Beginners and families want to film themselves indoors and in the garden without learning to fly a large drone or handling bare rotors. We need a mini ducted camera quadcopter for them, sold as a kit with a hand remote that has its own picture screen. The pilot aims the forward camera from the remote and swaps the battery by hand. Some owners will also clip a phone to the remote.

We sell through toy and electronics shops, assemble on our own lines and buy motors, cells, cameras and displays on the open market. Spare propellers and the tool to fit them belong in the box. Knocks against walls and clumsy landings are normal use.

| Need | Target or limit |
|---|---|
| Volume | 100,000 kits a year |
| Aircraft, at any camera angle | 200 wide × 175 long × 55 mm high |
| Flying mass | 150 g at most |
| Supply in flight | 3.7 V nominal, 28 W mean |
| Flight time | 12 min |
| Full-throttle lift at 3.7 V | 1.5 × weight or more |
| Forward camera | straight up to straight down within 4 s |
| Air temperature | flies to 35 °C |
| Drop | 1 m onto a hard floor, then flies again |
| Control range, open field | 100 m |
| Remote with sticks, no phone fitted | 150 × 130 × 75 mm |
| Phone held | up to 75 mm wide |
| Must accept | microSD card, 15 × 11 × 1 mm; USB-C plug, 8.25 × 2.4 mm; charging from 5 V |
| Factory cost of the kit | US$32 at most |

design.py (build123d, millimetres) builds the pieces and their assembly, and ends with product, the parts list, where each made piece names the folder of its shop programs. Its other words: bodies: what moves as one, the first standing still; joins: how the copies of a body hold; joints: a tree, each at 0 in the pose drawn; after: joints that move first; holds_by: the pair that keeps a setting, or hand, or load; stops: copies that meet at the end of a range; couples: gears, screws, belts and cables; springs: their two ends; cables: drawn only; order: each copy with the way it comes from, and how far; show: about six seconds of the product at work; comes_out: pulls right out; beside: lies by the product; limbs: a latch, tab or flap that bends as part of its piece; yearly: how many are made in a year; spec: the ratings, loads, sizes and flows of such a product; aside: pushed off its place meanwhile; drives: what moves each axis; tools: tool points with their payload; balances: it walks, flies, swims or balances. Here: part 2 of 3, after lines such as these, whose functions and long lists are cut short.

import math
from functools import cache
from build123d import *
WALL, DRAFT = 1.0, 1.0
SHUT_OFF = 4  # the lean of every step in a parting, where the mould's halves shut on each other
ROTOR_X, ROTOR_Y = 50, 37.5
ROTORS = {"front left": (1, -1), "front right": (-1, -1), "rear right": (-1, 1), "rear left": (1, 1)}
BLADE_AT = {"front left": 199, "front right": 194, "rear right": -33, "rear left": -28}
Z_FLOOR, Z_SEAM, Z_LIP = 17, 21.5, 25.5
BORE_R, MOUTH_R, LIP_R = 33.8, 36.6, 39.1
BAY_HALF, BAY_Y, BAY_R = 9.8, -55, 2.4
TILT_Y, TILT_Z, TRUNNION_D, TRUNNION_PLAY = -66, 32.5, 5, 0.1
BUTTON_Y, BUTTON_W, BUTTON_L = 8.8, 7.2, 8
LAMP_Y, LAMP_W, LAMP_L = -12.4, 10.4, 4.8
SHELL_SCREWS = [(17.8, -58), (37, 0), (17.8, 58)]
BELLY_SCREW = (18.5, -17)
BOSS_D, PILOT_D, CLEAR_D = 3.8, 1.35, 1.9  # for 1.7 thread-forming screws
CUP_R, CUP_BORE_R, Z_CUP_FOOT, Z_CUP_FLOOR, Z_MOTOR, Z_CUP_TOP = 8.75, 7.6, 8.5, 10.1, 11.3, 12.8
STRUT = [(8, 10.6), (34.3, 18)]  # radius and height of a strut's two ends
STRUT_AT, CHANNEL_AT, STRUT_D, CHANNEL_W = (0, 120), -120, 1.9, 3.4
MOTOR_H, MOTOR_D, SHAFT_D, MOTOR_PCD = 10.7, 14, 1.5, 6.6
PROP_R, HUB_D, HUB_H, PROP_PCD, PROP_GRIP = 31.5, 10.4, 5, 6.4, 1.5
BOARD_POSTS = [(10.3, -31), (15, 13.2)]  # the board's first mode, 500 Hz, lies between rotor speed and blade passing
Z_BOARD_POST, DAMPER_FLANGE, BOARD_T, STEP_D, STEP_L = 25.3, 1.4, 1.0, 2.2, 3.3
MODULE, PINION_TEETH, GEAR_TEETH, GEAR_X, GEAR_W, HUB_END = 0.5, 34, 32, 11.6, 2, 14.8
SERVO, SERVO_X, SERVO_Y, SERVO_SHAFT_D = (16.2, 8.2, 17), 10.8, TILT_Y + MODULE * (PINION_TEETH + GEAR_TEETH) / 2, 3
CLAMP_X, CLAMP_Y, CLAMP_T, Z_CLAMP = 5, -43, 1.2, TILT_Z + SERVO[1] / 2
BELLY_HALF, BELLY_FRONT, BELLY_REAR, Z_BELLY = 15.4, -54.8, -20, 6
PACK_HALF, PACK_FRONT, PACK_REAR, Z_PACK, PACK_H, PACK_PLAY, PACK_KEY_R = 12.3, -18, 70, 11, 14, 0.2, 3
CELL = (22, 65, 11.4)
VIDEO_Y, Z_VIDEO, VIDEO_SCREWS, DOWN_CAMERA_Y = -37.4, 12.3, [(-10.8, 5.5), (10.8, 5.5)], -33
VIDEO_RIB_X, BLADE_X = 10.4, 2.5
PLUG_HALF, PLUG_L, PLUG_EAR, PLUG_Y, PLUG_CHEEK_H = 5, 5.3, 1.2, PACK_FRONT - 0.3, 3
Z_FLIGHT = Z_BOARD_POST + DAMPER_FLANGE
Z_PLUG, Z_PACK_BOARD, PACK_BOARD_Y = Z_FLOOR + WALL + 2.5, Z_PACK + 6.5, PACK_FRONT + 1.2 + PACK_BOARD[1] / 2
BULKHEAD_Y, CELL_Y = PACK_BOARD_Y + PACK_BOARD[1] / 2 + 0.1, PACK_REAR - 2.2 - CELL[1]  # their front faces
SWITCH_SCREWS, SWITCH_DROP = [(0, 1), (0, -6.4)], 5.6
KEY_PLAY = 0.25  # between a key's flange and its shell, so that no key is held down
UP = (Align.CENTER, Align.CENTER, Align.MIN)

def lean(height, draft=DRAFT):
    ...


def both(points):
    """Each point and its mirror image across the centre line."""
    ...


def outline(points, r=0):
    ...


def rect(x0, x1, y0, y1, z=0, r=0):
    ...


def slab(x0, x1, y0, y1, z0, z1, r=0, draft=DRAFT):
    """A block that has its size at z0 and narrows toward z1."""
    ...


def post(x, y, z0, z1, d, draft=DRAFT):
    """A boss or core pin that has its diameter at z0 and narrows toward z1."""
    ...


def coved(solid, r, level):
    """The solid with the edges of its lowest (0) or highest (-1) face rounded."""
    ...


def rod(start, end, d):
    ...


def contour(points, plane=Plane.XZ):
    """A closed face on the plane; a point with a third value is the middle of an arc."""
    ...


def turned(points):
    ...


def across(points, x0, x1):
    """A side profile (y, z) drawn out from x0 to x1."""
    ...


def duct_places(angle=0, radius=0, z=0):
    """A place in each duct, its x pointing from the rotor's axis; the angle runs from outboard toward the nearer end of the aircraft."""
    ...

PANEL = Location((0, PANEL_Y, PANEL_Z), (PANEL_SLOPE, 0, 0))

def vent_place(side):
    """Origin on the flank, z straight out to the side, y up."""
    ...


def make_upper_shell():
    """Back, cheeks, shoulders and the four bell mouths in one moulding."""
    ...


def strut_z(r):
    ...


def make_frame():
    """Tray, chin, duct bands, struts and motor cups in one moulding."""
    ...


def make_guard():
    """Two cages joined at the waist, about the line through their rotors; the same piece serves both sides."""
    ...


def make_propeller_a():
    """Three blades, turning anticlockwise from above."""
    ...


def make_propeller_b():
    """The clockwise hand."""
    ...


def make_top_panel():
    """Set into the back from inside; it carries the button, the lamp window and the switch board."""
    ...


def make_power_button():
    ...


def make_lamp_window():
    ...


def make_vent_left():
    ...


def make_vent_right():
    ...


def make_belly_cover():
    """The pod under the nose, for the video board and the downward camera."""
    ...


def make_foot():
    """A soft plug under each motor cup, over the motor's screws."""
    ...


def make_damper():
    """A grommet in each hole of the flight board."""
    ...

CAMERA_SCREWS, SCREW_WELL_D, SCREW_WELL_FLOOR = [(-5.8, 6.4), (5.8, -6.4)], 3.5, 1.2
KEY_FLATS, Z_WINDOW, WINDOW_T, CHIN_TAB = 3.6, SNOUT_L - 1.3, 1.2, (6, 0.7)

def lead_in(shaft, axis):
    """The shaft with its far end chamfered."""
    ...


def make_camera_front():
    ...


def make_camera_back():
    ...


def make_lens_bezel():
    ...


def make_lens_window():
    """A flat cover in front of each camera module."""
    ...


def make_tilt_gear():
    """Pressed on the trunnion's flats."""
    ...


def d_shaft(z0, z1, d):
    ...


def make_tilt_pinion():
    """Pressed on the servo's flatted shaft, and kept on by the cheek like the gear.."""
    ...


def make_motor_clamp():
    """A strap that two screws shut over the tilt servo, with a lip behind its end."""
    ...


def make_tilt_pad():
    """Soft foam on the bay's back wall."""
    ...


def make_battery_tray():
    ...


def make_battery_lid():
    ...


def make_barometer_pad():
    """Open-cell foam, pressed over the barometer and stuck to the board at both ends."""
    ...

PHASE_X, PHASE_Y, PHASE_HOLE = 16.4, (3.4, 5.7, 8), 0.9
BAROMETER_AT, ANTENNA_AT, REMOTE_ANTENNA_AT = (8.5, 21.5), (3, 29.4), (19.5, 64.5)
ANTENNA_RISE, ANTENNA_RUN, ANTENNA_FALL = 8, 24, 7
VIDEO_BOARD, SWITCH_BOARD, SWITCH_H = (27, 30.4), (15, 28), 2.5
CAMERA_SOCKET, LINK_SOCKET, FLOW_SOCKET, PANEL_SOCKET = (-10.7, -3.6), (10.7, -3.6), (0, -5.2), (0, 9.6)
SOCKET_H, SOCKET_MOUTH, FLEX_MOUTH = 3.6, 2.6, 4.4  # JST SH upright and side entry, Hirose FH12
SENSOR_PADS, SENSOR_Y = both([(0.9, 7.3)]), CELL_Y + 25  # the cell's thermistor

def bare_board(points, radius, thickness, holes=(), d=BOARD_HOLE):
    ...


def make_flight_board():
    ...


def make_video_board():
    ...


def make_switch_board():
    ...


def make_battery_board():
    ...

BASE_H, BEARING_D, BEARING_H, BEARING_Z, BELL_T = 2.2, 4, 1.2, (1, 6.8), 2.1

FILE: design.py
def make_motor_base():
    with BuildPart() as base:
        Cylinder(MOTOR_D / 2 - 0.2, BASE_H, align=UP)
        Cylinder(2.4, BEARING_Z[1] + BEARING_H, align=UP)
        Cylinder(1.4, MOTOR_H, align=UP, mode=Mode.SUBTRACT)
        add([post(0, 0, 0, BEARING_Z[0] + BEARING_H, BEARING_D, 0), post(0, 0, BEARING_Z[1], MOTOR_H, BEARING_D, 0)], mode=Mode.SUBTRACT)
        with PolarLocations(MOTOR_PCD / 2, 3, 60):
            Cylinder(0.7, BASE_H, align=UP, mode=Mode.SUBTRACT)
        with Locations((MOTOR_D / 2 - 1, 0, 0.6)):
            Box(3, CHANNEL_W, BASE_H, align=UP, mode=Mode.SUBTRACT)
    return base.part


def make_motor_stator():
    """Nine wound teeth, 11 across and 4 high."""
    with BuildPart() as stator:
        with BuildSketch(Plane.XY.offset(3.4)):
            Circle(5.5)
            Circle(5, mode=Mode.SUBTRACT)
            with PolarLocations(5.2, 9, 20):
                Rectangle(1.2, 0.7, mode=Mode.SUBTRACT)
            with PolarLocations(4, 9):
                Rectangle(2.3, 1)
            Circle(3.1)
            Circle(2.4, mode=Mode.SUBTRACT)
        extrude(amount=4)
        with Locations((0, 0, 2.7)), PolarLocations(4, 9):
            Box(1.6, 2.1, 5.4, align=UP)
    return stator.part


def make_motor_bearing():
    with BuildPart() as bearing:
        Cylinder(BEARING_D / 2, BEARING_H, align=UP)
        Cylinder(SHAFT_D / 2 + 0.03, BEARING_H, align=UP, mode=Mode.SUBTRACT)
    return bearing.part


def make_motor_bell():
    """The bell's spoked top with the shaft and its clip."""
    with BuildPart() as bell:
        with Locations((0, 0, MOTOR_H - BELL_T)):
            Cylinder(MOTOR_D / 2, BELL_T, align=UP)
        chamfer(bell.edges().group_by(Axis.Z)[-1], 0.7)
        with BuildSketch():
            with PolarLocations(5.2, 6):
                SlotOverall(3.4, 1.3, rotation=90)
            with PolarLocations(MOTOR_PCD / 2, 4, 45):
                Circle(1)
            with Locations((0, PROP_PCD / 2), (0, -PROP_PCD / 2)):
                Circle(0.7)
        extrude(amount=MOTOR_H, mode=Mode.SUBTRACT)
        add([post(0, 0, 0.2, MOTOR_H + 3.5, SHAFT_D, 0), post(0, 0, 0.55, 0.95, 2.6, 0), post(0, 0, BEARING_Z[1] + BEARING_H + 0.05, MOTOR_H - 1, 2.2, 0)])
    return bell.part


def make_motor_can():
    """The bell's steel ring with its twelve magnets."""
    with BuildPart() as can:
        with BuildSketch(Plane.XY.offset(BASE_H + 0.4)):
            Circle(MOTOR_D / 2)
            Circle(MOTOR_D / 2 - 0.5, mode=Mode.SUBTRACT)
        extrude(amount=MOTOR_H - BELL_T - BASE_H - 0.4)
        with Locations((0, 0, 3.2)), PolarLocations(6.15, 12):
            Box(0.9, 2.3, 4.4, align=UP)
    return can.part


def make_tilt_servo():
    """A 2 g micro servo without lugs; the shaft leaves along z, half the case's thickness from its end."""
    length, thickness, height = SERVO
    with BuildPart() as servo:
        add(slab(-thickness / 2, length - thickness / 2, -thickness / 2, thickness / 2, -height, 0, 0.6, 0))
        add(post(0, 0, 0, -3, SERVO_SHAFT_D + 0.06, 0), mode=Mode.SUBTRACT)
    return servo.part


def make_tilt_servo_shaft():
    with BuildPart() as shaft:
        add([post(0, 0, -2.95, GEAR_X - SERVO_X, SERVO_SHAFT_D, 0), lead_in(d_shaft(0, 3.8, SERVO_SHAFT_D), Axis.Z)])
    return shaft.part


def camera_module(base, height, lens_d):
    with BuildPart() as module:
        Box(8, 8, base, align=UP)
        Cylinder(lens_d / 2, height, align=UP)
        with Locations((0, 0, height)):
            Cone(1.6, lens_d / 2 - 0.6, 0.8, align=(Align.CENTER, Align.CENTER, Align.MAX), mode=Mode.SUBTRACT)
        with Locations((0, 0, height - 2.1)):
            Sphere(1.9)
    return module.part


def make_front_camera():
    return camera_module(3, 9.3, 7)


def make_down_camera():
    return camera_module(2, 3.8, 6)


def make_switch_body():
    """Tactile switch, 4.2 x 3.2 x 2.5."""
    with BuildPart() as body:
        Box(4.2, 3.2, 1.7, align=UP)
        add(post(0, 0, 0.75, 1.7, 2.1, 0), mode=Mode.SUBTRACT)
    return body.part


def make_switch_plunger():
    with BuildPart() as plunger:
        add(post(0, 0, 1, SWITCH_H, 2, 0))
    return plunger.part


def make_barometer():
    with BuildPart() as chip:
        Box(2, 2.5, 1, align=UP)
    return chip.part


def make_antenna():
    """A quarter wave of insulated wire, which rises from the edge of its ground plane and runs clear of it."""
    run, fall = polar(ANTENNA_RUN, ANTENNA_FALL)
    with BuildPart() as antenna:
        with BuildLine() as path:
            FilletPolyline((0, 0, 0), (0, 0, ANTENNA_RISE), (-run, 0, ANTENNA_RISE - fall), radius=1.8)
        with BuildSketch():
            Circle(0.5)
        sweep(path=path.line)
        Cone(0.9, 0.52, 0.8, align=UP)  # the solder's fillet
    return antenna.part


def blades(play=0.0):
    return [slab(x - 0.3 - play, x + 0.3 + play, 0, 6 + play, -1.2 - play, 1.2 + play, draft=0) for x in (-BLADE_X, BLADE_X)]


def make_battery_plug():
    """Two blades at 5 mm pitch, and a mounting ear on each side; the origin is on the mating face."""
    with BuildPart() as plug:
        add([slab(-PLUG_HALF, PLUG_HALF, -PLUG_L, 0, -2.5, 2.5, draft=0), *blades()])
        add(slab(-PLUG_HALF - PLUG_EAR, PLUG_HALF + PLUG_EAR, -PLUG_L, PLUG_EAR - PLUG_L, -2.5, 2.5, draft=0))
    return plug.part


def make_battery_contacts():
    with BuildPart() as block:
        add(slab(-5, 5, 0.4, 7, -2, 2, draft=0))
        add(blades(0.02), mode=Mode.SUBTRACT)
    return block.part


def pouch(width, length, thickness):
    with BuildPart() as cell:
        Box(width, length, thickness, align=UP)
        fillet(cell.edges().filter_by(Axis.Y), 1.5)
    return cell.part


def make_flight_cell():
    return pouch(*CELL)


def make_cell_thermistor():
    """A film thermistor, taped on the cell well away from the board."""
    with BuildPart() as sensor:
        Box(3, 5, 0.5, align=UP)
    return sensor.part


def screw(d, length, head_d, head_h, point=0.0):
    """A pan head screw with a cross recess; the shank points to -z."""
    tip = [(0, -length), (0.15, -length), (d / 2, point - length)] if point else [(0, -length), (d / 2, -length)]
    with BuildPart() as part:
        add(turned([*tip, (d / 2, 0), (head_d / 2, 0), (head_d / 2, head_h / 2), (0.35 * head_d, head_h), (0, head_h)]))
        with Locations((0, 0, head_h)), PolarLocations(0, 2, angular_range=180):
            Box(0.55 * head_d, 0.14 * head_d, head_h, mode=Mode.SUBTRACT)
    return part.part


def tapping(d, length):
    return screw(d, length, round(1.9 * d, 1), round(0.83 * d, 2), 0.8 * d)


def make_step_screw():
    """1.7 thread-forming; its shoulder stops on the post, with the damper's flanges squeezed by 18%."""
    with BuildPart() as part:
        add([screw(1.7, STEP_L + 4.5, 4.4, 1.2, 1.3), post(0, 0, 0, -STEP_L, STEP_D, 0)])
    return part.part


# ---------------------------------------------------------------- the remote; its origin is the middle of the screen
R_WALL, R_HALF, R_FRONT, R_BACK, R_CORNERS = 1.8, 67.6, -35.2, 71, (17, 11)
R_COVE = R_WALL / 2
R_SIDE_SEAM, R_END_SEAM, R_SIDE_PANEL = -7, -19.5, (-14, 60)
# rows of the top's rounded edge and of the grips: z, and how far in at the sides, the front and the back
R_TOP = [(0, 9, 3, 2.6), (-0.7, 5.6, 1.4, 1.2), (-2.8, 2, 0.4, 0.4), (-6.5, 0.1, 0.2, 0.2)]
R_GRIP = [(R_END_SEAM, 0.25, 0.1, 0.1), (-27, 0.9, 1.2, 2), (-33.5, 3, 4.4, 10), (-37.4, 7, 9, 32), (-39, 11.5, 14.5, 56)]
R_PAN, R_HUMP, REMOTE_CELL = -22.6, (20, 27, 67, -42.6), (27, 30, 10)  # the hump under the back holds the cell
LEAD_BAY = (-28, 35, 41.4, -28)  # a bay beside the hump, in which the cell's lead passes under the slide
STICKS, STICK_PIVOT, BALL_R, STICK_NECK, STICK_RANGE = [(-41.3, 45.8), (41.3, 45.8)], -8, 12, 18.5, 25
LEVER_D, LEVER_FLAT, LEVER_L, TIP_FLOOR = 2.4, 6, 12.8, 2
JOYSTICK_LEGS = both([(5, 5), (5, -5)])  # of the module's steel frame, soldered through the board
SIDE_KEYS, SIDE_KEY_D = both([(49, 16), (49, 2.8), (49, -11.8)]), 10
TOP_KEYS, TOP_KEY_D = both([(16.7, 40)]), 8.8
POWER_KEY, POWER_KEY_D = (0, 40), 11.2
CORNER_KEYS, CORNER_KEY, Z_COLLAR = both([(61.8, 43.8), (61.8, 55.6)]), (6, 9.6), -5.5
SHOULDER_KEYS, SHOULDER_KEY, Z_SHOULDER = (-46, 46), (14, 4.6), -4.9  # above a phone in the holder
SCREEN, SCREEN_GLASS, GLASS_CORNER, DISPLAY, SCREEN_Y = (50, 38.6), (54.4, 43), 2, (60.3, 42.7, 2.6), 0.8
DISPLAY_X = 2.8  # away from the driver's end
GRILLE_Y, GRILLE_PITCH = 54, (3.2, 2.2)
Z_REMOTE_BOARD, REMOTE_BOARD_T, REMOTE_BOARD = -14.6, 1.2, (-65.4, 63.6, -32.1, 67.3)
REMOTE_SCREWS, REMOTE_BOARD_SCREWS = both([(54, -22.5), (27, 62)]), both([(38.5, 26.5)])
SEAM_GROOVE, PORT_FLARE = 0.7, 0.5
CARD_Y, USB_Y, Z_PORTS = 26, 11, -16.25
SIDE_STEP = 1.6  # the USB-C socket reaches so far into the wall, and the lower shell slides over it
HOLDER_HALF, HOLDER_DEPTH, HOLDER_TONGUE, Z_TONGUE = 23, 10, 14, -2.2
HOLDER_COVE = 0.7
HOLDER_TRAVEL, SLIDE_HALF, RAIL_W, SLIDE_Y, Z_DECK = 87, 20.6, 2.6, (-28.5, 65.5), -16.1
RAIL_TAIL, GUIDE_Y, GUIDE_PLAY = -32.6, -3, 0.15
GRIP_PAD, GRIP_LIP, JAW_PAD_X, WALL_PAD_X = (8, 9.6, 1.5), 1.5, 7, 30  # the pads take phones to 84 wide
SPRING_Y, SPRING_D, SPRING_WIRE, Z_SPRING = (-29, 63), 4.2, 0.5, -18.4
Z_KEY = Z_REMOTE_BOARD + REMOTE_BOARD_T + SWITCH_H
R_FLOOR = R_PAN + R_WALL
CORNER_STEM = -1.6
KEY_SWITCHES = [*SIDE_KEYS, *TOP_KEYS, POWER_KEY, *[(x + math.copysign(1, x) * CORNER_STEM, y) for x, y in CORNER_KEYS]]
SHOULDER_SWITCH_Y, SHOULDER_KEY_Y = 65.3, R_BACK - R_WALL - 0.2 - KEY_PLAY
Z_SHOULDER_SWITCH = Z_REMOTE_BOARD + REMOTE_BOARD_T + 3.5
SHOULDER_PINS, SHOULDER_LEGS = [(-2.25, -1), (2.25, -1)], both([(3.5, -3.5)])  # a 6 x 6 right-angle switch's pins and its bracket's legs


def remote_ring(z, side, front, back, t):
    face = rect(-R_HALF + side + t, R_HALF - side - t, R_FRONT + front + t, R_BACK - back - t, z)
    for end, r in zip((0, -1), R_CORNERS):
        face = face.fillet_2d(r - t - 0.3 * side, face.vertices().group_by(Axis.Y)[end])
    return face.outer_wire()


def remote_below():
    """What belongs to the lower shell: the top wraps down the front and the back, which has an opening for the phone holder."""
    y0, y1 = R_SIDE_PANEL
    sides = across([(-99, -70), (-99, R_END_SEAM), (y0 - 0.7, R_END_SEAM), (y0, R_SIDE_SEAM), (y1, R_SIDE_SEAM), (y1 + 0.7, R_END_SEAM), (120, R_END_SEAM), (120, -70)],
                   -120, 120)
    half = SLIDE_HALF + SIDE_STEP + 0.55
    return sides.fuse(slab(-half, half, 50, 120, R_END_SEAM, Z_REMOTE_BOARD - 0.1, draft=SHUT_OFF))


@cache
def remote_top(t=0.0):
    rows = [(z - t * k, side - t * (k - 0.1) * (k > 0), front - t * 0.6 * k * (k > 0.5), back - t * 0.6 * k * (k > 0.5))
            for (z, side, front, back), k in zip(R_TOP, (1, 0.9, 0.45, 0))]
    edge = Solid.make_loft([remote_ring(*row, t) for row in rows])
    return edge.fuse(Solid.make_loft([remote_ring(*rows[-1], t), remote_ring(R_END_SEAM - 1, -0.1, 0, 0, t)], True))


@cache
def remote_bottom(t=0.0):
    rows = [(z + t * k, *(v - t * k * k * 0.8 for v in rest)) for (z, *rest), k in zip(R_GRIP, (0, 0.3, 0.7, 0.92, 1))]
    tub = Solid.make_loft([remote_ring(*row, t) for row in rows]).fuse(Solid.make_loft([remote_ring(R_SIDE_SEAM + 1, 0, -0.1, -0.1, t), remote_ring(*rows[0], t)], True))
    x, z = 26 + 0.4 * t, R_PAN + t
    arch = contour([(-x, z), (x, z), (x + 3.6, z - 0.9, "arc"), (x + 6.2 + 0.3 * t, z - 3.2), (x + 19, z - 20), (-x - 19, z - 20), (-x - 6.2 - 0.3 * t, z - 3.2),
                    (-x - 3.6, z - 0.9, "arc")], Plane.XZ.offset(60))
    half, y0, y1, low = R_HUMP
    hump = slab(-half + t, half - t, y0 + t, y1 - t, R_PAN + 0.5 + t, low + t, 6 - t, 3)
    x0, y0, y1, low = LEAD_BAY
    lead_bay = slab(x0 + t, -half + 4, y0 - R_WALL + t, y1 + R_WALL - t, R_PAN + 0.4 + t, low + t, 2.6 - t, 3)
    if t == R_WALL:  # inside, the arch is one smooth curve, and a cove runs round its edge
        arch = outline([(s * (x + u), -60, z + v) for s, u, v in ((-1, 4.4, 0), (1, 4.4, 0), (1, 19, -20), (-1, 19, -20))])
        arch = arch.fillet_2d(8.6, arch.vertices().group_by(Axis.Z)[-1])
    pan = tub.cut(Solid.extrude(arch, (0, 160, 0)))
    if t == R_WALL:
        pan = pan.fillet(R_COVE, [e for e in pan.edges().filter_by_position(Axis.Z, z - 0.01, z + 0.01) if abs(e.center().X) < 1])
    hump = coved(hump, 4 - t, 0)
    whole = pan.fuse(hump)
    return (whole if t else whole.fillet(R_COVE, new_edges(pan, hump, combined=whole))).fuse(lead_bay)  # a cove round the hump


def grille():
    dx, dy = GRILLE_PITCH
    return [(dx * (k - (count - 1) / 2), GRILLE_Y + dy * row) for row, count in ((-1, 7), (0, 8), (1, 7)) for k in range(count)]


def holder_notch(z0=-R_WALL - 1.4):
    return Solid.extrude(outline([(-HOLDER_TONGUE + 0.8, R_BACK - 3.8, z0), (HOLDER_TONGUE - 0.8, R_BACK - 3.8, z0), (HOLDER_TONGUE + 1.4, R_BACK + 1, z0),
        (-HOLDER_TONGUE - 1.4, R_BACK + 1, z0)]), (0, 0, 6))


def centred(size, y, z0, z1, r, more=0.0, draft=0, x=0):
    return slab(x - size[0] / 2 - more, x + size[0] / 2 + more, y - size[1] / 2 - more, y + size[1] / 2 + more, z0, z1, r, draft)


def corner_block(z0, z1, more=0.0, draft=DRAFT):
    """A corner key's outline, round toward the stick, that narrows from z0 toward z1."""
    def ring(z, grow):
        face = rect(*[s * (size / 2 + grow) for size in CORNER_KEY for s in (-1, 1)], z)
        for end, r in ((0, 3.6), (-1, 1.6)):
            face = face.fillet_2d(r + grow, face.vertices().group_by(Axis.X)[end])
        return face.outer_wire()
    return Solid.make_loft([ring(z0, more), ring(z1, more - lean(z1 - z0, draft))], True)


CORNER_PLACES = [Location((x, y, 0), 180 * (x < 0)) for x, y in CORNER_KEYS]


def pad_notch(more=0.0):
    """Room in the back wall for the pads of the holder's jaw."""
    half = JAW_PAD_X + GRIP_PAD[0] / 2 + 1.5 + more
    return slab(-half, half, R_BACK - 4, R_BACK + 2, Z_REMOTE_BOARD - 1, Z_REMOTE_BOARD + GRIP_PAD[1] + more, draft=SHUT_OFF)


def seam_groove(reach=2):
    """The shadow line along the top of each side panel."""
    return [slab(*sorted((s * (R_HALF - SEAM_GROOVE), s * (R_HALF + reach))), R_SIDE_PANEL[0] - 1, R_SIDE_PANEL[1] + 1, R_SIDE_SEAM - SEAM_GROOVE, 0, draft=0) for s in (1, -1)]


def shoulder_windows(y1=R_BACK + 1):
    out = lambda x: Location((x, R_BACK - R_WALL - 0.8, Z_SHOULDER), (-90, 0, 0))
    return [out(x) * centred(SHOULDER_KEY, 0, 0, y1 - out(x).position.Y, 1.7, 0.25) for x in SHOULDER_KEYS]


@cache
def make_remote_top():
    mound = turned([(0, -R_WALL + 0.3), (17.5, -R_WALL + 0.3), (17.5, -0.1), (15.3, 0.4, "arc"), (13.7, 1.4), (13.5, 2.2), (13.2, 2.5), (10.6, 2.5), (9.8, 1.5), (0, 1.5)])
    socket = turned([(0, -3), (15.4, -3), (15.4, -R_WALL), (12.6, 0.5), (9.75, -0.2), (9.75, 3), (0, 3)])
    with BuildPart() as top:
        add(remote_top())
        add([remote_top(R_WALL), remote_below()], mode=Mode.SUBTRACT)
        with Locations(*STICKS):
            add(mound)
            add(socket, mode=Mode.SUBTRACT)
        # screen: a recess for the window, and a frame of ribs for the display
        add(centred(DISPLAY, SCREEN_Y, -1.5, -4.4, 1.4, 1.4, x=DISPLAY_X))
        add([centred(DISPLAY, SCREEN_Y, -2.3, -5, 0.3, 0.15, x=DISPLAY_X), centred(SCREEN, SCREEN_Y, -3, 0, 1), centred(SCREEN_GLASS, SCREEN_Y, -1, 0, GLASS_CORNER + 0.1, 0.1)],
            mode=Mode.SUBTRACT)
        with BuildSketch():
            for places, d in ((SIDE_KEYS, SIDE_KEY_D + 0.5), (TOP_KEYS, TOP_KEY_D + 0.5), ([POWER_KEY], POWER_KEY_D + 0.5), (grille(), 1)):
                with Locations(*places):
                    Circle(d / 2)
        extrude(amount=-R_WALL - 0.1, mode=Mode.SUBTRACT)
        add([place * corner_block(Z_COLLAR, 0, 1.5, -DRAFT) & remote_top(R_WALL / 2) for place in CORNER_PLACES])
        add([place * corner_block(Z_COLLAR - 0.5, 1, 0.3) for place in CORNER_PLACES], mode=Mode.SUBTRACT)
        add(slab(-HOLDER_TONGUE - 2, HOLDER_TONGUE + 2, R_BACK - 5.3, R_BACK - 1.2, -1.2, -4.6))
        add([holder_notch(), pad_notch(), *shoulder_windows()], mode=Mode.SUBTRACT)
        for places, boss, pilot, floor in ((REMOTE_SCREWS, 4.8, 1.8, -R_WALL), (REMOTE_BOARD_SCREWS, BOSS_D - 0.2, PILOT_D + 0.05, -7.8)):
            for x, y in places:
                add(post(x, y, Z_REMOTE_BOARD + REMOTE_BOARD_T, -1.2, boss, -0.7))
                add(post(x, y, Z_REMOTE_BOARD + REMOTE_BOARD_T, floor, pilot, 0.5), mode=Mode.SUBTRACT)
    return top.part


def remote_ports(x0=-R_HALF - 2):
    """The mouths of the microSD socket (card 11 x 1) and of the USB-C socket (8.34 x 2.56)."""
    def mouth_of(y, z, width, height, r):
        rows = [(x0, PORT_FLARE), (-R_HALF + 0.2, PORT_FLARE), (-R_HALF + 0.2 + PORT_FLARE, 0), (-R_HALF + R_WALL + 0.8, 0)]
        return Solid.make_loft([Plane.YZ.offset(x) * Pos(y, z) * rect(*[s * (size / 2 + more) for size in (width, height) for s in (-1, 1)], 0, r + more).outer_wire()
                                for x, more in rows], True)
    return [mouth_of(CARD_Y, Z_PORTS + 0.7, 16, 2, 0.9), mouth_of(USB_Y, Z_PORTS, 10, 3.8, 1.2)]


def seam_ribs():
    """Ribs that rise inside the upper shell's walls and line it up: in front, behind, and on the side toward which it is slid."""
    top = R_END_SEAM + 2.4
    rib = slab(-0.6, 0.6, 0, 4.65, R_END_SEAM, -42, draft=-0.5)
    horn = slab(-0.6, 0.6, -2, 5, R_END_SEAM, top) & across([(R_WALL + 0.15, R_END_SEAM), (R_WALL + 0.2, top - 0.8), (R_WALL + 0.9, top), (4.6, top), (4.65, R_END_SEAM)], -1, 1)
    places = [*[Location((x, R_FRONT, 0)) for x in (-44, 44)], *[Location((x, R_BACK, 0), 180) for x in (-54, 54)], Location((R_HALF, R_SIDE_PANEL[0] - 2.6, 0), 90)]
    return [(place * rib & remote_bottom(R_WALL / 2)).fuse(place * horn) for place in places]


@cache
def make_remote_bottom():
    with BuildPart() as bottom:
        add(remote_bottom())
        add(remote_bottom(R_WALL), mode=Mode.SUBTRACT)
        add(remote_below(), mode=Mode.INTERSECT)
        add([*remote_ports(), *seam_groove()], mode=Mode.SUBTRACT)
        # seam ribs, screw pillars, the phone holder's guides and its spring post
        add(seam_ribs())
        for x, y in REMOTE_SCREWS:
            add(post(x, y, Z_REMOTE_BOARD, -45, 7.4, -0.7) & remote_bottom(R_WALL / 2))
            add([post(x, y, Z_REMOTE_BOARD - 2, -45, 4.8, -0.7), post(x, y, Z_REMOTE_BOARD, Z_REMOTE_BOARD - 2, 2.4, 0)], mode=Mode.SUBTRACT)
        add(slab(-HOLDER_HALF, HOLDER_HALF, R_BACK - 3, R_BACK + 1, Z_DECK - 0.3, 0, draft=0), mode=Mode.SUBTRACT)
        add(centred((SPRING_D + 1.8, 8), R_BACK - 1, R_FLOOR, 0, 0, draft=-DRAFT), mode=Mode.SUBTRACT)
        # the guides run on to the back wall, and the floor under the rails too; the cell's lead passes through a gap in one
        inner, end = SLIDE_HALF + GUIDE_PLAY, R_BACK - R_WALL - R_COVE - 0.1
        add([slab(*sorted((s * inner, s * (inner + 1.3))), y0, y1, R_FLOOR - 0.3, Z_REMOTE_BOARD, draft=0.7)
             for s, y0, y1 in ((1, GUIDE_Y, end), (-1, GUIDE_Y, LEAD_BAY[1] - 0.2), (-1, LEAD_BAY[2] + 0.2, end))])
        for s in (1, -1):
            add(centred((RAIL_W + 0.6, 4), end + 2, R_FLOOR, 0, 0, draft=-DRAFT, x=s * (SLIDE_HALF - RAIL_W / 2)), mode=Mode.SUBTRACT)
            add(centred((4, 4), end + 2, R_END_SEAM, 0, 0, x=s * (SLIDE_HALF + 1)), mode=Mode.SUBTRACT)
        add(post(0, SPRING_Y[0] - 1.48, R_FLOOR - 0.3, Z_REMOTE_BOARD, 3, 0.7))
    return bottom.part


def round_key(d):
    """A domed cap with a flange under the shell and a stem down to its switch."""
    r, under = d / 2, -R_WALL - KEY_PLAY
    with BuildPart() as key:
        add(turned([(0, 1.3), (r / 2, 1.2, "arc"), (r - 0.5, 0.9), (r - 0.05, 0.4), (r, under), (r + 1, under), (r + 1, under - 1), (r - 1.2, under - 1), (r - 1.3, -0.2),
                    (1.3, -0.2), (1.1, Z_KEY), (0, Z_KEY)]))
    return key.part


def make_side_key():
    return round_key(SIDE_KEY_D)


def make_top_key():
    return round_key(TOP_KEY_D)


def make_power_key():
    return round_key(POWER_KEY_D)


def make_corner_key():
    """Its top follows the shell's bevel."""
    slope = lambda drop: Solid.extrude(contour([(-6, 1.4 - drop), (-3, 0.6 - drop), (0, -0.2 - drop, "arc"), (3.4, -2 - drop), (6, -4 - drop), (6, -20), (-6, -20)],
        Plane.XZ.offset(8)), (0, 16, 0))
    under = Z_COLLAR - KEY_PLAY
    with BuildPart() as key:
        add(corner_block(under, 2) & slope(0))
        add(slab(-CORNER_KEY[0] / 2 - 1.2, CORNER_KEY[0] / 2 - 0.05, -CORNER_KEY[1] / 2 - 0.85, CORNER_KEY[1] / 2 + 0.85, under, under - 1.1, 2.2, 0))
        add(corner_block(under - 1.1, 2, -1.1) & slope(1.3), mode=Mode.SUBTRACT)
        add(post(CORNER_STEM, 0, -0.8, Z_KEY, 2.3, 0.7))
    return key.part


def make_shoulder_key():
    leg = Z_SHOULDER - Z_REMOTE_BOARD
    with BuildPart() as key:
        add(centred(SHOULDER_KEY, 0, 0, R_WALL + 1.6, 1.5, draft=DRAFT))
        add([centred((SHOULDER_KEY[0] + 3, SHOULDER_KEY[1]), 0, 0, -1.15, 1.5), slab(-3.5, 3.5, 0, leg, 0, -1.15, 0.5, 0)])
        add(centred(SHOULDER_KEY, 0, -1.15, R_WALL + 0.4, 0.4, -1.2, DRAFT), mode=Mode.SUBTRACT)
        add(slab(-3, 3, leg - REMOTE_BOARD_T, leg - 0.1, -1, REMOTE_BOARD[3] + 0.05 - SHOULDER_KEY_Y, draft=0))
        add(post(0, Z_SHOULDER - Z_SHOULDER_SWITCH, -1, SHOULDER_SWITCH_Y + 2 - SHOULDER_KEY_Y, 2.4, 0))
    return key.part


def make_stick_cover():
    """A ball cover with the stick's neck, slid on the module's flatted lever and captive under the shell; the origin is the pivot."""
    rim, inner = polar(BALL_R, 18), polar(BALL_R - 1.1, 19.9)
    with BuildPart() as cover:
        add(turned([rim, (*polar(BALL_R, 50), "arc"), polar(BALL_R, 76), (2.4, 13), (2.25, STICK_NECK), (0, STICK_NECK),
                    (0, LEVER_FLAT), (2.3, LEVER_FLAT), polar(BALL_R - 1.1, 77), (*polar(BALL_R - 1.1, 50), "arc"), (inner[0], rim[1])]))
        add([d_shaft(LEVER_FLAT, LEVER_L, LEVER_D + 0.1), post(0, 0, STICK_NECK, LEVER_L + 1, PILOT_D + 0.05, 0.5)], mode=Mode.SUBTRACT)
    return cover.part


def make_stick_tip():
    """Fluted, with a crown of teeth for the thumb, and a well for its screw."""
    with BuildPart() as tip:
        add(turned([(CLEAR_D / 2, 0), (2.6, 0), (3.8, 2), (3.7, 9.6), (3.1, 11), (1.9, 11), (1.75, TIP_FLOOR), (CLEAR_D / 2, TIP_FLOOR)]))
        with PolarLocations(4.05, 16):
            add(post(0, 0, 2.2, 12, 1.0, -DRAFT), mode=Mode.SUBTRACT)
        with Locations((0, 0, 11)), PolarLocations(2.8, 8):
            Box(2.2, 0.8, 0.85, rotation=(45, 0, 0), mode=Mode.SUBTRACT)
    return tip.part


def tongue_core(front):
    """The room under the holder's tongue, which widens downward on all sides."""
    more = lean(Z_TONGUE - R_FLOOR + 1, SHUT_OFF)
    return slab(-HOLDER_TONGUE - 1.2 - more, HOLDER_TONGUE + 1.2 + more, front - more, R_BACK + 1 + more, R_FLOOR - 1, Z_TONGUE, draft=SHUT_OFF)


def make_phone_holder():
    """A jaw on a slide that pulls out of the remote's back, with the spring under its deck."""
    y0, y1, low, high = R_BACK, R_BACK + HOLDER_DEPTH, R_FLOOR + 0.15, Z_REMOTE_BOARD - 0.3
    (tail, deck_end), room, stop = SLIDE_Y, SLIDE_HALF - RAIL_W, R_BACK - R_WALL - 0.3 - HOLDER_TRAVEL
    jaw, under_deck = slab(-HOLDER_HALF, HOLDER_HALF, y0, y1, low, -0.6, 2, 0.7), slab(-room, room, tail - 1, y0 + 0.3, low, Z_DECK, draft=0.7)
    with BuildPart() as holder:
        add(jaw.fillet(1, jaw.edges().group_by(Axis.Z)[-1]))
        add(coved(slab(-HOLDER_HALF + 1.6, HOLDER_HALF - 1.6, y0 + 1.6, y1 - 1.6, low, -2.6, 1.1, 0.7), HOLDER_COVE, -1), mode=Mode.SUBTRACT)
        extrude(outline([(-HOLDER_TONGUE + 1.2, R_BACK - 3.4), (HOLDER_TONGUE - 1.2, R_BACK - 3.4), (HOLDER_TONGUE + 0.6, y0 + 0.4), (HOLDER_TONGUE + 1.6, y0 + 5.4),
                         (-HOLDER_TONGUE - 1.6, y0 + 5.4), (-HOLDER_TONGUE - 0.6, y0 + 0.4)]).moved(Pos(0, 0, -0.2)), 2, dir=(0, 0, -1))
        add(slab(-SLIDE_HALF, SLIDE_HALF, RAIL_TAIL, y0 + 1, low, high, 1.2, 0.7))
        add([under_deck.fillet(HOLDER_COVE, under_deck.edges().group_by(Axis.Z)[-1].filter_by(Axis.Y)), slab(-room, room, RAIL_TAIL - 1, tail, low, high, draft=0.7)],
            mode=Mode.SUBTRACT)
        # a lead-in under the rails' tails
        add(across([(RAIL_TAIL - 0.1, low), (RAIL_TAIL - 0.1, low + 0.6), (RAIL_TAIL + 2, low)], -HOLDER_HALF, HOLDER_HALF), mode=Mode.SUBTRACT)
        # the window through which the core reaches the tongue, which has a cove at its root
        add(slab(-HOLDER_TONGUE, HOLDER_TONGUE, y0 - 0.6, y0 + 1, Z_TONGUE + 0.1, Z_TONGUE - 1, draft=0))
        window = outline([(-HOLDER_HALF, y, z) for y, z in ((deck_end, low), (y0 + 0.55, low), (y0 + 0.28, Z_TONGUE), (deck_end + 0.3, Z_TONGUE))])
        window = window.fillet_2d(HOLDER_COVE, [window.vertices().group_by(Axis.Z)[-1].sort_by(Axis.Y)[-1]])
        add(Solid.extrude(window, (2 * HOLDER_HALF, 0, 0)) & tongue_core(deck_end - 2), mode=Mode.SUBTRACT)
        # ears that stop on the back wall, and the bar for the spring's hook
        add([slab(x - 3, x + 3, stop - 2, stop, Z_DECK + 0.3, R_FLOOR + R_COVE, draft=0.7) for x in (2.4 - room, room - 2.4)])
        add(slab(-2.6, 2.6, SPRING_Y[1], deck_end, Z_DECK + 0.3, Z_SPRING - 0.9, draft=0.7))
        add(slab(-1.1, 1.1, SPRING_Y[1] - 3, deck_end + 1, Z_SPRING + 0.9, high, draft=-0.7), mode=Mode.SUBTRACT)
    return holder.part


def make_grip_pad():
    """Rubber, two on the jaw and two on the back wall."""
    width, height, thickness = GRIP_PAD
    with BuildPart() as pad:
        add(across([(0, 0), (height, 0), (height - 0.1, thickness + GRIP_LIP), (height - 1, thickness + GRIP_LIP), (height - 2.2, thickness + 0.4), (0.1, thickness)],
                   -width / 2, width / 2))
    return pad.part


def make_holder_spring():
    with BuildPart() as spring:
        add(post(0, 0, 0, SPRING_Y[1] - SPRING_Y[0], SPRING_D, 0))
        add(post(0, 0, 0, SPRING_Y[1] - SPRING_Y[0], SPRING_D - 2 * SPRING_WIRE, 0), mode=Mode.SUBTRACT)
    return spring.part


def make_screen_window():
    with BuildPart() as window:
        with BuildSketch():
            RectangleRounded(*SCREEN_GLASS, GLASS_CORNER)
        extrude(amount=1)
    return window.part


def make_remote_board():
    x0, x1, y0, y1 = REMOTE_BOARD
    return bare_board([(x1, y0), (x1, y1), (x0, y1), (x0, y0)], 15, REMOTE_BOARD_T, REMOTE_SCREWS + REMOTE_BOARD_SCREWS, 2.4)


def make_display():
    with BuildPart() as display:
        Box(*DISPLAY, align=UP)
    return display.part

def make_remote_cell():
    return pouch(*REMOTE_CELL)


def make_key_switch():
    with BuildPart() as switch:
        Box(4.2, 3.2, 1.7, align=UP)
        Cylinder(1, SWITCH_H, align=UP)
    return switch.part


def make_shoulder_switch():
    """A right-angle tactile switch, pressed along -y; its pins and the legs of its steel bracket are soldered through the board."""
    with BuildPart() as switch:
        add([slab(-3, 3, -2, 1, 0, 5.6, draft=0), rod((0, 0, 3.5), (0, 2, 3.5), 3)])
        for x, y in SHOULDER_LEGS:
            add([slab(x - 0.15, x + 0.15, y - 0.5, 1, 0, 5.6, draft=0), slab(*sorted((0, x)), 0.7, 1, 0, 5.6, draft=0)])
    return switch.part


def make_joystick_base():
    """A joystick module's case with its two potentiometers; four legs through the board take the thumb's force. The origin is the pivot."""
    low = Z_REMOTE_BOARD + REMOTE_BOARD_T - STICK_PIVOT
    with BuildPart() as base:
        add([centred((12.4, 12.4), 0, low, 3, 1), slab(6, 8.8, -4.4, 4.4, low, 2.6, draft=0), slab(-4.4, 4.4, -8.8, -6, low, 2.6, draft=0)])
        Sphere(3.25, mode=Mode.SUBTRACT)
        Cone(1.6, 4.4, 3, align=UP, mode=Mode.SUBTRACT)
    return base.part


def make_joystick_lever():
    with BuildPart() as lever:
        add([post(0, 0, -0.8, LEVER_FLAT - 0.2, LEVER_D, 0), d_shaft(0, LEVER_L, LEVER_D), rod((-2.8, 0, 0), (2.8, 0, 0), 1.4)])
    return lever.part


def make_joystick_yoke():
    with BuildPart() as yoke:
        Sphere(3.2)
        add([slab(-1.25, 1.25, -4, 4, -1.6, 4, draft=0), rod((-4, 0, 0), (4, 0, 0), 1.46)], mode=Mode.SUBTRACT)
    return yoke.part


# ---------------------------------------------------------------- the rest of the kit
LEAD_C = {"a": Location((-4.4, 44, 5.8), (0, 75, 0)), "b": Location((-1, 43, 4.2), (0, -15, 12))}


def usb_lead(c_place):
    """Both plugs' grips and the cord, folded and tied; the USB-A plug leaves toward -y."""
    with BuildPart() as lead:
        grip = centred((15, 18), 9, 0, 7.4, 1.5)
        add([grip.fillet(1.2, grip.edges().group_by(Axis.Z)[-1]), rod((0, 17, 3.7), (0, 24, 3.7), 5.2), c_place * centred((10, 17), 0, -2.6, 2.6, 1.5),
             c_place * rod((0, -14, 0), (0, -8, 0), 4.4)])
        add(rod((0, 23, 3.7), (c_place * Pos(0, -13, 0)).position, 2.6))
        for turns in ([(1, 28, 6.6), (2, 14, 9), (3, 0, 9), (7.6, -1, 8), (9.2, 12, 5), (3.6, 28, 4.6)],
                      [(3.4, 30, 3), (7, 42, 2), (9, 53, 2.4), (6.6, 55, 4.4), (5, 44, 7), (1.6, 30, 6.8)]):
            path = Edge.make_spline([Vector(*p) for p in turns])
            add(Solid.sweep(Face(Wire.make_circle(1.1, Plane(path @ 0, z_dir=path % 0))), path))
        add(rod((1, 27.4, 4.6), (1, 30.6, 4.6), 8.6))
    return lead.part


def make_usb_lead_a():
    return usb_lead(LEAD_C["a"])


def make_usb_lead_b():
    return usb_lead(LEAD_C["b"])


def make_usb_a_shell():
    """USB-A plug, 12 x 4.5."""
    with BuildPart() as shell:
        add(slab(-6, 6, -12, 0, -2.25, 2.25, draft=0))
        add([slab(-5.7, 5.7, -12, -3, -0.1, 1.95, draft=0), *[centred((2.5, 2), -6.2, 1, 3, 0, x=x) for x in (-2.8, 2.8)]], mode=Mode.SUBTRACT)
    return shell.part


def make_usb_c_shell():
    """USB-C plug, 8.25 x 2.4."""
    with BuildPart() as shell:
        with BuildSketch(Plane.XZ):
            SlotOverall(8.25, 2.4)
            SlotOverall(6.8, 1.2, mode=Mode.SUBTRACT)
        extrude(amount=-7)
    return shell.part


def make_driver_handle():
    with BuildPart() as handle:
        add(turned([(0, 0), (3.2, 0), (3.8, 0.8), (3.8, 30), (3.1, 36, "arc"), (3.8, 42), (3.8, 46), (3, 48), (1, 48), (1, 34), (0, 34)]))
        with PolarLocations(4.5, 8, 22.5):
            Cylinder(1.1, 29, align=UP, mode=Mode.SUBTRACT)
    return handle.part


def make_driver_blade():
    with BuildPart() as blade:
        add(turned([(0, 34), (1, 34), (1, 81.5), (0.3, 83.5), (0, 83.5)]))
        with Locations((0, 0, 80.5)), PolarLocations(0.95, 4, 45):
            Box(1, 1, 4, rotation=(0, 0, 45), align=UP, mode=Mode.SUBTRACT)
    return blade.part


# ---------------------------------------------------------------- where everything stands
HUBS = {name: (sx * ROTOR_X, sy * ROTOR_Y) for name, (sx, sy) in ROTORS.items()}
HAND = {name: "A" if sx * sy > 0 else "B" for name, (sx, sy) in ROTORS.items()}
STATORS = duct_places(CHANNEL_AT, z=Z_MOTOR)
BELLS = [Location((*HUBS[name], Z_MOTOR), BLADE_AT[name]) for name in ROTORS]
HEAD = Location((0, TILT_Y, TILT_Z), (90, 0, 0))
TILT_SERVO = Location((SERVO_X, SERVO_Y, TILT_Z), (0, 90, 0))
BAY_WALL = Location((0, BAY_Y + lean(TILT_Z - Z_SEAM + 3, 0.7), TILT_Z), (90 - 0.7, 0, 0))
GEAR = HEAD * Location((GEAR_X, 0, 0), (0, 90, 0))
PINION = TILT_SERVO * Pos(0, 0, GEAR_X - SERVO_X)
FLIGHT, VIDEO, SWITCHES = Pos(0, 0, Z_FLIGHT), Pos(0, VIDEO_Y, Z_VIDEO), PANEL * Pos(0, 0, -SWITCH_DROP - BOARD_T)
PLUG, BUTTON = Pos(0, PLUG_Y, Z_PLUG), PANEL * Pos(0, BUTTON_Y, 0)
FLIP = Rot(180, 0, 0)
REMOTE = Pos(182.1, -20.8, 40.34) * Rot(0, 0, 2.5) * Rot(4, 0, 0)
R_BOARD_TOP = Z_REMOTE_BOARD + REMOTE_BOARD_T
PIVOTS = [REMOTE * Pos(x, y, STICK_PIVOT) for x, y in STICKS]
Z_PHONE = Z_REMOTE_BOARD - 0.2
GRIP_PADS = [*[REMOTE * Location((x, R_BACK + 0.46, Z_PHONE), (90.85, 0, 0)) for x in (-JAW_PAD_X, JAW_PAD_X)],
             *[REMOTE * Location((x, R_BACK - 0.08, Z_PHONE), 180) * Rot(89.2, 0, 0) for x in (-WALL_PAD_X, WALL_PAD_X)]]
SPARES = [Location((-55 + 52.8 * k, -123.5, 0), angle) for k, angle in enumerate((6, 127, 248, 247))]
LEADS = {"a": Pos(152.5, -147, 0), "b": Pos(180, -147.5, 0)}
DRIVER = Location((210.5, -83.5, 3.8), (90, 0, 0))

if __name__ == "__main__":
    prop = {"A": make_propeller_a(), "B": make_propeller_b()}
    motor_screw, short, long, case_screw = screw(1.4, 3, 2.2, 0.6), tapping(1.7, 5), tapping(1.7, 6), tapping(2.2, 9.5)
    base, stator, bearing, bell, can, foot = make_motor_base(), make_motor_stator(), make_motor_bearing(), make_motor_bell(), make_motor_can(), make_foot()
    guard, damper, step_screw, window = make_guard(), make_damper(), make_step_screw(), make_lens_window()
    side_key, top_key, corner_key, shoulder_key = make_side_key(), make_top_key(), make_corner_key(), make_shoulder_key()
    key_switch, shoulder_switch, joystick, lever = make_key_switch(), make_shoulder_switch(), make_joystick_base(), make_joystick_lever()
    cover, tip, grip_pad, a_shell, c_shell = make_stick_cover(), make_stick_tip(), make_grip_pad(), make_usb_a_shell(), make_usb_c_shell()
    assembly = Compound(children=[
        Location() * make_frame(),  # Frame-1
        Location() * make_upper_shell(),  # Upper shell-1
        Location() * make_belly_cover(),  # Belly cover-1
        *[Location((s * ROTOR_X, 0, 0), 90 - 90 * s) * guard for s in (1, -1)],  # Guard
        vent_place(1) * make_vent_left(),  # Left vent-1
        vent_place(-1) * make_vent_right(),  # Right vent-1
        PANEL * make_top_panel(),  # Top panel-1
        PANEL * Pos(0, LAMP_Y, 0) * make_lamp_window(),  # Lamp window-1
        BUTTON * make_power_button(),  # Power button-1
        SWITCHES * make_switch_board(),  # Switch board-1
        BUTTON * Pos(0, 0, -SWITCH_DROP) * make_switch_body(),  # Power switch-1
        BUTTON * Pos(0, 0, -SWITCH_DROP) * make_switch_plunger(),  # Power switch plunger-1
        *[SWITCHES * Pos(x, y, 0) * FLIP * short for x, y in SWITCH_SCREWS],  # Switch board screw
        *[place * base for place in STATORS],  # Motor base
        *[place * stator for place in STATORS],  # Motor stator
        *[place * Pos(0, 0, z) * bearing for place in STATORS for z in BEARING_Z],  # Motor bearing
        *[place * bell for place in BELLS],  # Motor bell
        *[place * can for place in BELLS],  # Motor magnet ring
        *[place * Pos(*polar(MOTOR_PCD / 2, a), Z_CUP_FLOOR - Z_MOTOR) * FLIP * motor_screw for place in STATORS for a in (60, 180, 300)],  # Motor screw
        *[Pos(*hub, 0) * foot for hub in HUBS.values()],  # Foot
        *[place * Pos(0, 0, MOTOR_H) * prop["A"] for place, name in zip(BELLS, ROTORS) if HAND[name] == "A"],  # Propeller A
        *[place * Pos(0, 0, MOTOR_H) * prop["B"] for place, name in zip(BELLS, ROTORS) if HAND[name] == "B"],  # Propeller B
        *[place * Pos(0, s * PROP_PCD / 2, MOTOR_H + PROP_GRIP) * motor_screw for place in BELLS for s in (1, -1)],  # Propeller screw
        HEAD * make_camera_front(),  # Camera front-1
        HEAD * make_camera_back(),  # Camera back-1
        *[HEAD * Pos(x, y, -SCREW_WELL_FLOOR) * FLIP * short for x, y in CAMERA_SCREWS],  # Camera screw
        BAY_WALL * make_tilt_pad(),  # Tilt pad-1
        HEAD * Pos(0, 0, 2) * make_front_camera(),  # Front camera-1
        HEAD * Pos(0, 0, Z_WINDOW) * make_lens_bezel(),  # Lens bezel-1
        HEAD * Pos(0, 0, Z_WINDOW) * window,  # Lens window-1
        Pos(0, DOWN_CAMERA_Y, Z_BELLY + WALL) * window,  # Lens window-2
        GEAR * make_tilt_gear(),  # Tilt gear-1
        PINION * make_tilt_pinion(),  # Tilt pinion-1
        TILT_SERVO * make_tilt_servo(),  # Tilt servo-1
        TILT_SERVO * make_tilt_servo_shaft(),  # Tilt servo shaft-1
        Pos(0, SERVO_Y, Z_CLAMP) * make_motor_clamp(),  # Motor clamp-1
        *[Pos(x, CLAMP_Y, Z_CLAMP + CLAMP_T) * short for x in (CLAMP_X, -CLAMP_X)],  # Clamp screw
        FLIGHT * make_flight_board(),  # Flight board-1
        FLIGHT * Pos(*BAROMETER_AT, BOARD_T) * make_barometer(),  # Barometer-1
        FLIGHT * Pos(*BAROMETER_AT, BOARD_T) * make_barometer_pad(),  # Barometer pad-1
        FLIGHT * Location((*ANTENNA_AT, BOARD_T), -90) * make_antenna(),  # Antenna-1
        *[Pos(x, y, Z_BOARD_POST) * damper for x, y in both(BOARD_POSTS)],  # Damper
        *[Pos(x, y, Z_BOARD_POST + STEP_L) * step_screw for x, y in both(BOARD_POSTS)],  # Flight board screw
        VIDEO * make_video_board(),  # Video board-1
        Pos(0, DOWN_CAMERA_Y, Z_VIDEO) * FLIP * make_down_camera(),  # Downward camera-1
        *[VIDEO * Pos(x, y, BOARD_T) * short for x, y in VIDEO_SCREWS],  # Video board screw
        *[Pos(x, y, Z_FLOOR - WALL * (y < 0)) * FLIP * long for x, y in both(SHELL_SCREWS)],  # Shell screw
        *[Pos(x, y, Z_FLOOR - WALL) * FLIP * short for x, y in both([BELLY_SCREW])],  # Belly screw
        PLUG * make_battery_plug(),  # Battery plug-1
        Location() * make_battery_tray(),  # Battery tray-1
        Location() * make_battery_lid(),  # Battery lid-1
        Pos(0, PACK_BOARD_Y, Z_PACK_BOARD) * make_battery_board(),  # Battery board-1
        PLUG * make_battery_contacts(),  # Battery contacts-1
        Pos(0, CELL_Y + CELL[1] / 2, Z_PACK + 1) * make_flight_cell(),  # Flight cell-1
        Pos(0, SENSOR_Y, Z_PACK + 1 + CELL[2]) * make_cell_thermistor(),  # Cell thermistor-1
        REMOTE * make_remote_bottom(),  # Remote lower shell-1
        REMOTE * make_remote_top(),  # Remote upper shell-1
        REMOTE * Pos(0, SCREEN_Y, -1) * make_screen_window(),  # Screen window-1
        REMOTE * Pos(DISPLAY_X, SCREEN_Y, -2.3 - DISPLAY[2]) * make_display(),  # Display-1
        REMOTE * Pos(0, 0, Z_REMOTE_BOARD) * make_remote_board(),  # Remote board-1
        *[REMOTE * Pos(x, y, Z_REMOTE_BOARD) * FLIP * long for x, y in REMOTE_BOARD_SCREWS],  # Remote board screw
        REMOTE * Pos(0, (R_HUMP[1] + R_HUMP[2]) / 2, R_HUMP[3] + R_WALL) * make_remote_cell(),  # Remote cell-1
        REMOTE * Pos(*REMOTE_ANTENNA_AT, R_BOARD_TOP) * make_antenna(),  # Antenna-2
        *[REMOTE * Pos(x, y, 0) * side_key for x, y in SIDE_KEYS],  # Side key
        *[REMOTE * Pos(x, y, 0) * top_key for x, y in TOP_KEYS],  # Top key
        REMOTE * Pos(*POWER_KEY, 0) * make_power_key(),  # Power key-1
        *[REMOTE * place * corner_key for place in CORNER_PLACES],  # Corner key
        *[REMOTE * Location((x, SHOULDER_KEY_Y, Z_SHOULDER), (-90, 0, 0)) * shoulder_key for x in SHOULDER_KEYS],  # Shoulder key
        *[REMOTE * Pos(x, y, R_BOARD_TOP) * key_switch for x, y in KEY_SWITCHES],  # Key switch
        *[REMOTE * Pos(x, SHOULDER_SWITCH_Y, R_BOARD_TOP) * shoulder_switch for x in SHOULDER_KEYS],  # Shoulder switch
        *[place * joystick for place in PIVOTS],  # Joystick base
        *[place * make_joystick_yoke() for place in PIVOTS],  # Joystick yoke
        *[place * lever for place in PIVOTS],  # Joystick lever
        *[place * cover for place in PIVOTS],  # Stick cover
        *[place * Pos(0, 0, STICK_NECK) * tip for place in PIVOTS],  # Stick tip
        *[place * Pos(0, 0, STICK_NECK + TIP_FLOOR) * long for place in PIVOTS],  # Stick screw
        REMOTE * make_phone_holder(),  # Phone holder-1
        *[place * grip_pad for place in GRIP_PADS],  # Grip pad
        REMOTE * Location((0, SPRING_Y[0], Z_SPRING), (-90, 0, 0)) * make_holder_spring(),  # Holder spring-1
        *[REMOTE * Pos(x, y, Z_REMOTE_BOARD - 2) * FLIP * case_screw for x, y in REMOTE_SCREWS],  # Remote screw
        *[place * prop["A"] for place in SPARES],  # Spare propeller
        LEADS["a"] * make_usb_lead_a(),  # Battery charging lead-1
        LEADS["b"] * make_usb_lead_b(),  # Remote charging lead-1
        *[place * Pos(0, 0, 3.7) * a_shell for place in LEADS.values()],  # USB A plug
        *[LEADS[k] * LEAD_C[k] * Pos(0, 8.5, 0) * c_shell for k in LEADS],  # USB C plug
        DRIVER * make_driver_handle(),  # Screwdriver handle-1
        DRIVER * make_driver_blade(),  # Screwdriver blade-1
    ])


# ---------------------------------------------------------------- the product
def point(place, *p):
    return [round(v, 3) for v in (place * Pos(*p)).position]


def way(place, *v):
    return [round(c, 5) for c in (place * Pos(*v)).position - place.position]


def copies(name, count, first=1):
    return [f"{name}-{k}" for k in range(first, first + count)]


def made(folder, material, finish, **more):
    return {"folder": folder, "material": material, "finish": finish, **more}


def bought(name, finish, grams, **more):
    return {"bought": name, "finish": finish, "grams": grams, **more}


def thread(male, start, end, d=1.4, pitch=0.3):
    return {"male": male, "d": d, "pitch": pitch, "from": list(start), "to": list(end)}


def put(names, start=(0, 0, 1), travel=40, **more):
    return {"put": [names] if isinstance(names, str) else list(names), "from": list(start), "travel": travel, **more}


GREY, BLACK, DARK, SMOKE = "light grey plastic", "black plastic", "dark grey plastic", "#55575a plastic"
MOTOR = "brushless outrunner motor 1104, 9000 rpm/V, 3.7 V 5 A"
MICRO_SERVO = "micro servo 2 g with potentiometer, 180 degrees, 5 V 0.2 A"
SWITCH, JOYSTICK = "tactile switch 4.2 x 3.2, 12 V 50 mA", "joystick module, two 10k potentiometers, spring centred"
LEAD, SCREWDRIVER = "USB-A to USB-C charging lead, 5 V 1 A", "cross screwdriver PH00"
SMALL_SCREW = bought("pan head screw M1.4x3 with locking patch", "blackened steel", 0.05, material="steel", threads=[thread(True, (0, 0, 0), (0, 0, -3))])
PROPELLERS = dict(zip(ROTORS, ("Propeller B-1", "Propeller A-1", "Propeller B-2", "Propeller A-2")))
DOWN, AFT, FORE, LEFT = (0, 0, -1), (0, 1, 0), (0, -1, 0), (1, 0, 0)
R_UP, R_DOWN, R_AFT = way(REMOTE, 0, 0, 1), way(REMOTE, 0, 0, -1), way(REMOTE, 0, 1, 0)
P_UP, P_DOWN = way(PANEL, 0, 0, 1), way(PANEL, 0, 0, -1)
PACK = ["Battery tray-1", "Battery lid-1", "Battery board-1", "Battery contacts-1", "Flight cell-1", "Cell thermistor-1"]
KEYS = [*copies("Side key", 6), *copies("Top key", 2), "Power key-1", *copies("Corner key", 4)]
KIT = [*copies("Spare propeller", 4), "Battery charging lead-1", "Remote charging lead-1", *copies("USB A plug", 2), *copies("USB C plug", 2), "Screwdriver handle-1",
       "Screwdriver blade-1"]
ABOVE, RIGHT = (0, 0, 1), (-1, 0, 0)
Z_FLIGHT_TOP, Z_VIDEO_TOP = Z_FLIGHT + BOARD_T, Z_VIDEO + BOARD_T
Z_SOCKET = Z_FLIGHT_TOP + SOCKET_H
CORES = [(-1.5, "red"), (-0.5, "black"), (0.5, "yellow"), (1.5, "white")]


def cable(d, colour, *stations, place=Location(), on_camera=0):
    """Each station is a point and a direction; the first on_camera of them turn with the camera."""
    return {"d": d, "finish": f"{colour} plastic", "through": [["camera" if k < on_camera else "frame", point(place, *p), way(place, *Vector(v).normalized())]
        for k, (p, v) in enumerate(stations)]}


def phase_wire(duct, sx, sy, k):
    """From the stator along the channel strut, through the duct's band, up past the flight board's edge and down into its hole, where it is soldered from above."""
    side, pad = sx * sy * (1 - k), PHASE_Y[k]
    rise = (STRUT[1][1] - STRUT[0][1]) / (STRUT[1][0] - STRUT[0][0])
    along = [((4.7, side, Z_MOTOR + 1.2), (1, 0, 0)), *[((r, side, strut_z(r) + 1.1), (1, 0, rise)) for r in (13, BORE_R + 2)]]
    return cable(0.8, "grey", *[(point(duct, *p), way(duct, *v)) for p, v in along], ((sx * (28 - 0.6 * (k - 1)), sy * (2.1 + k), 20.6), (-sx, 0, 0.15)),
                 ((sx * (PHASE_X + 5), sy * pad, Z_FLIGHT_TOP), ABOVE), ((sx * (PHASE_X + 2.5), sy * pad, Z_FLIGHT_TOP + 2.5), (-sx, 0, 0)),
                 ((sx * PHASE_X, sy * pad, Z_FLIGHT_TOP), DOWN))


def camera_core(u, colour):
    """One of the front camera's four cores: a loop in the barrel, the trunnion's groove, a loop in the cheek, and down into the video board's socket."""
    a, b, (x, y) = math.copysign(0.27, u), 0.27 if abs(u) > 1 else -0.27, CAMERA_SOCKET
    pole = VIDEO_Y + y + 0.5 - u  # the fifth pole stays empty
    return cable(0.5, colour, ((3 + a, TILT_Y - 2, TILT_Z + b), AFT), ((a, TILT_Y + 5 + a, TILT_Z + b), RIGHT), ((-7, TILT_Y + a, TILT_Z + b), RIGHT),
                 ((-GEAR_X, TILT_Y + a, TILT_Z + b), RIGHT), ((-13.5 - a, TILT_Y - 2.2, TILT_Z + b), FORE), ((-13.4 - a, TILT_Y - 5.4 - b, TILT_Z + 3), ABOVE),
                 ((-12.8 - a, TILT_Y - 1, TILT_Z + 6.4 + b), AFT), ((-13.2 - a, TILT_Y + 9, TILT_Z - 3 + b), (0, 0.6, -1)), ((-13.2 - a, TILT_Y + 14, Z_SEAM + 3 + b), AFT),
                 ((x - 1.5 - a, VIDEO_Y + y - 4, Z_SEAM + 4.5 + b), (0.3, 1, 0)), ((x, pole, Z_VIDEO_TOP + SOCKET_H + 4), DOWN),
                 ((x, pole, Z_VIDEO_TOP + SOCKET_H), DOWN), on_camera=2)
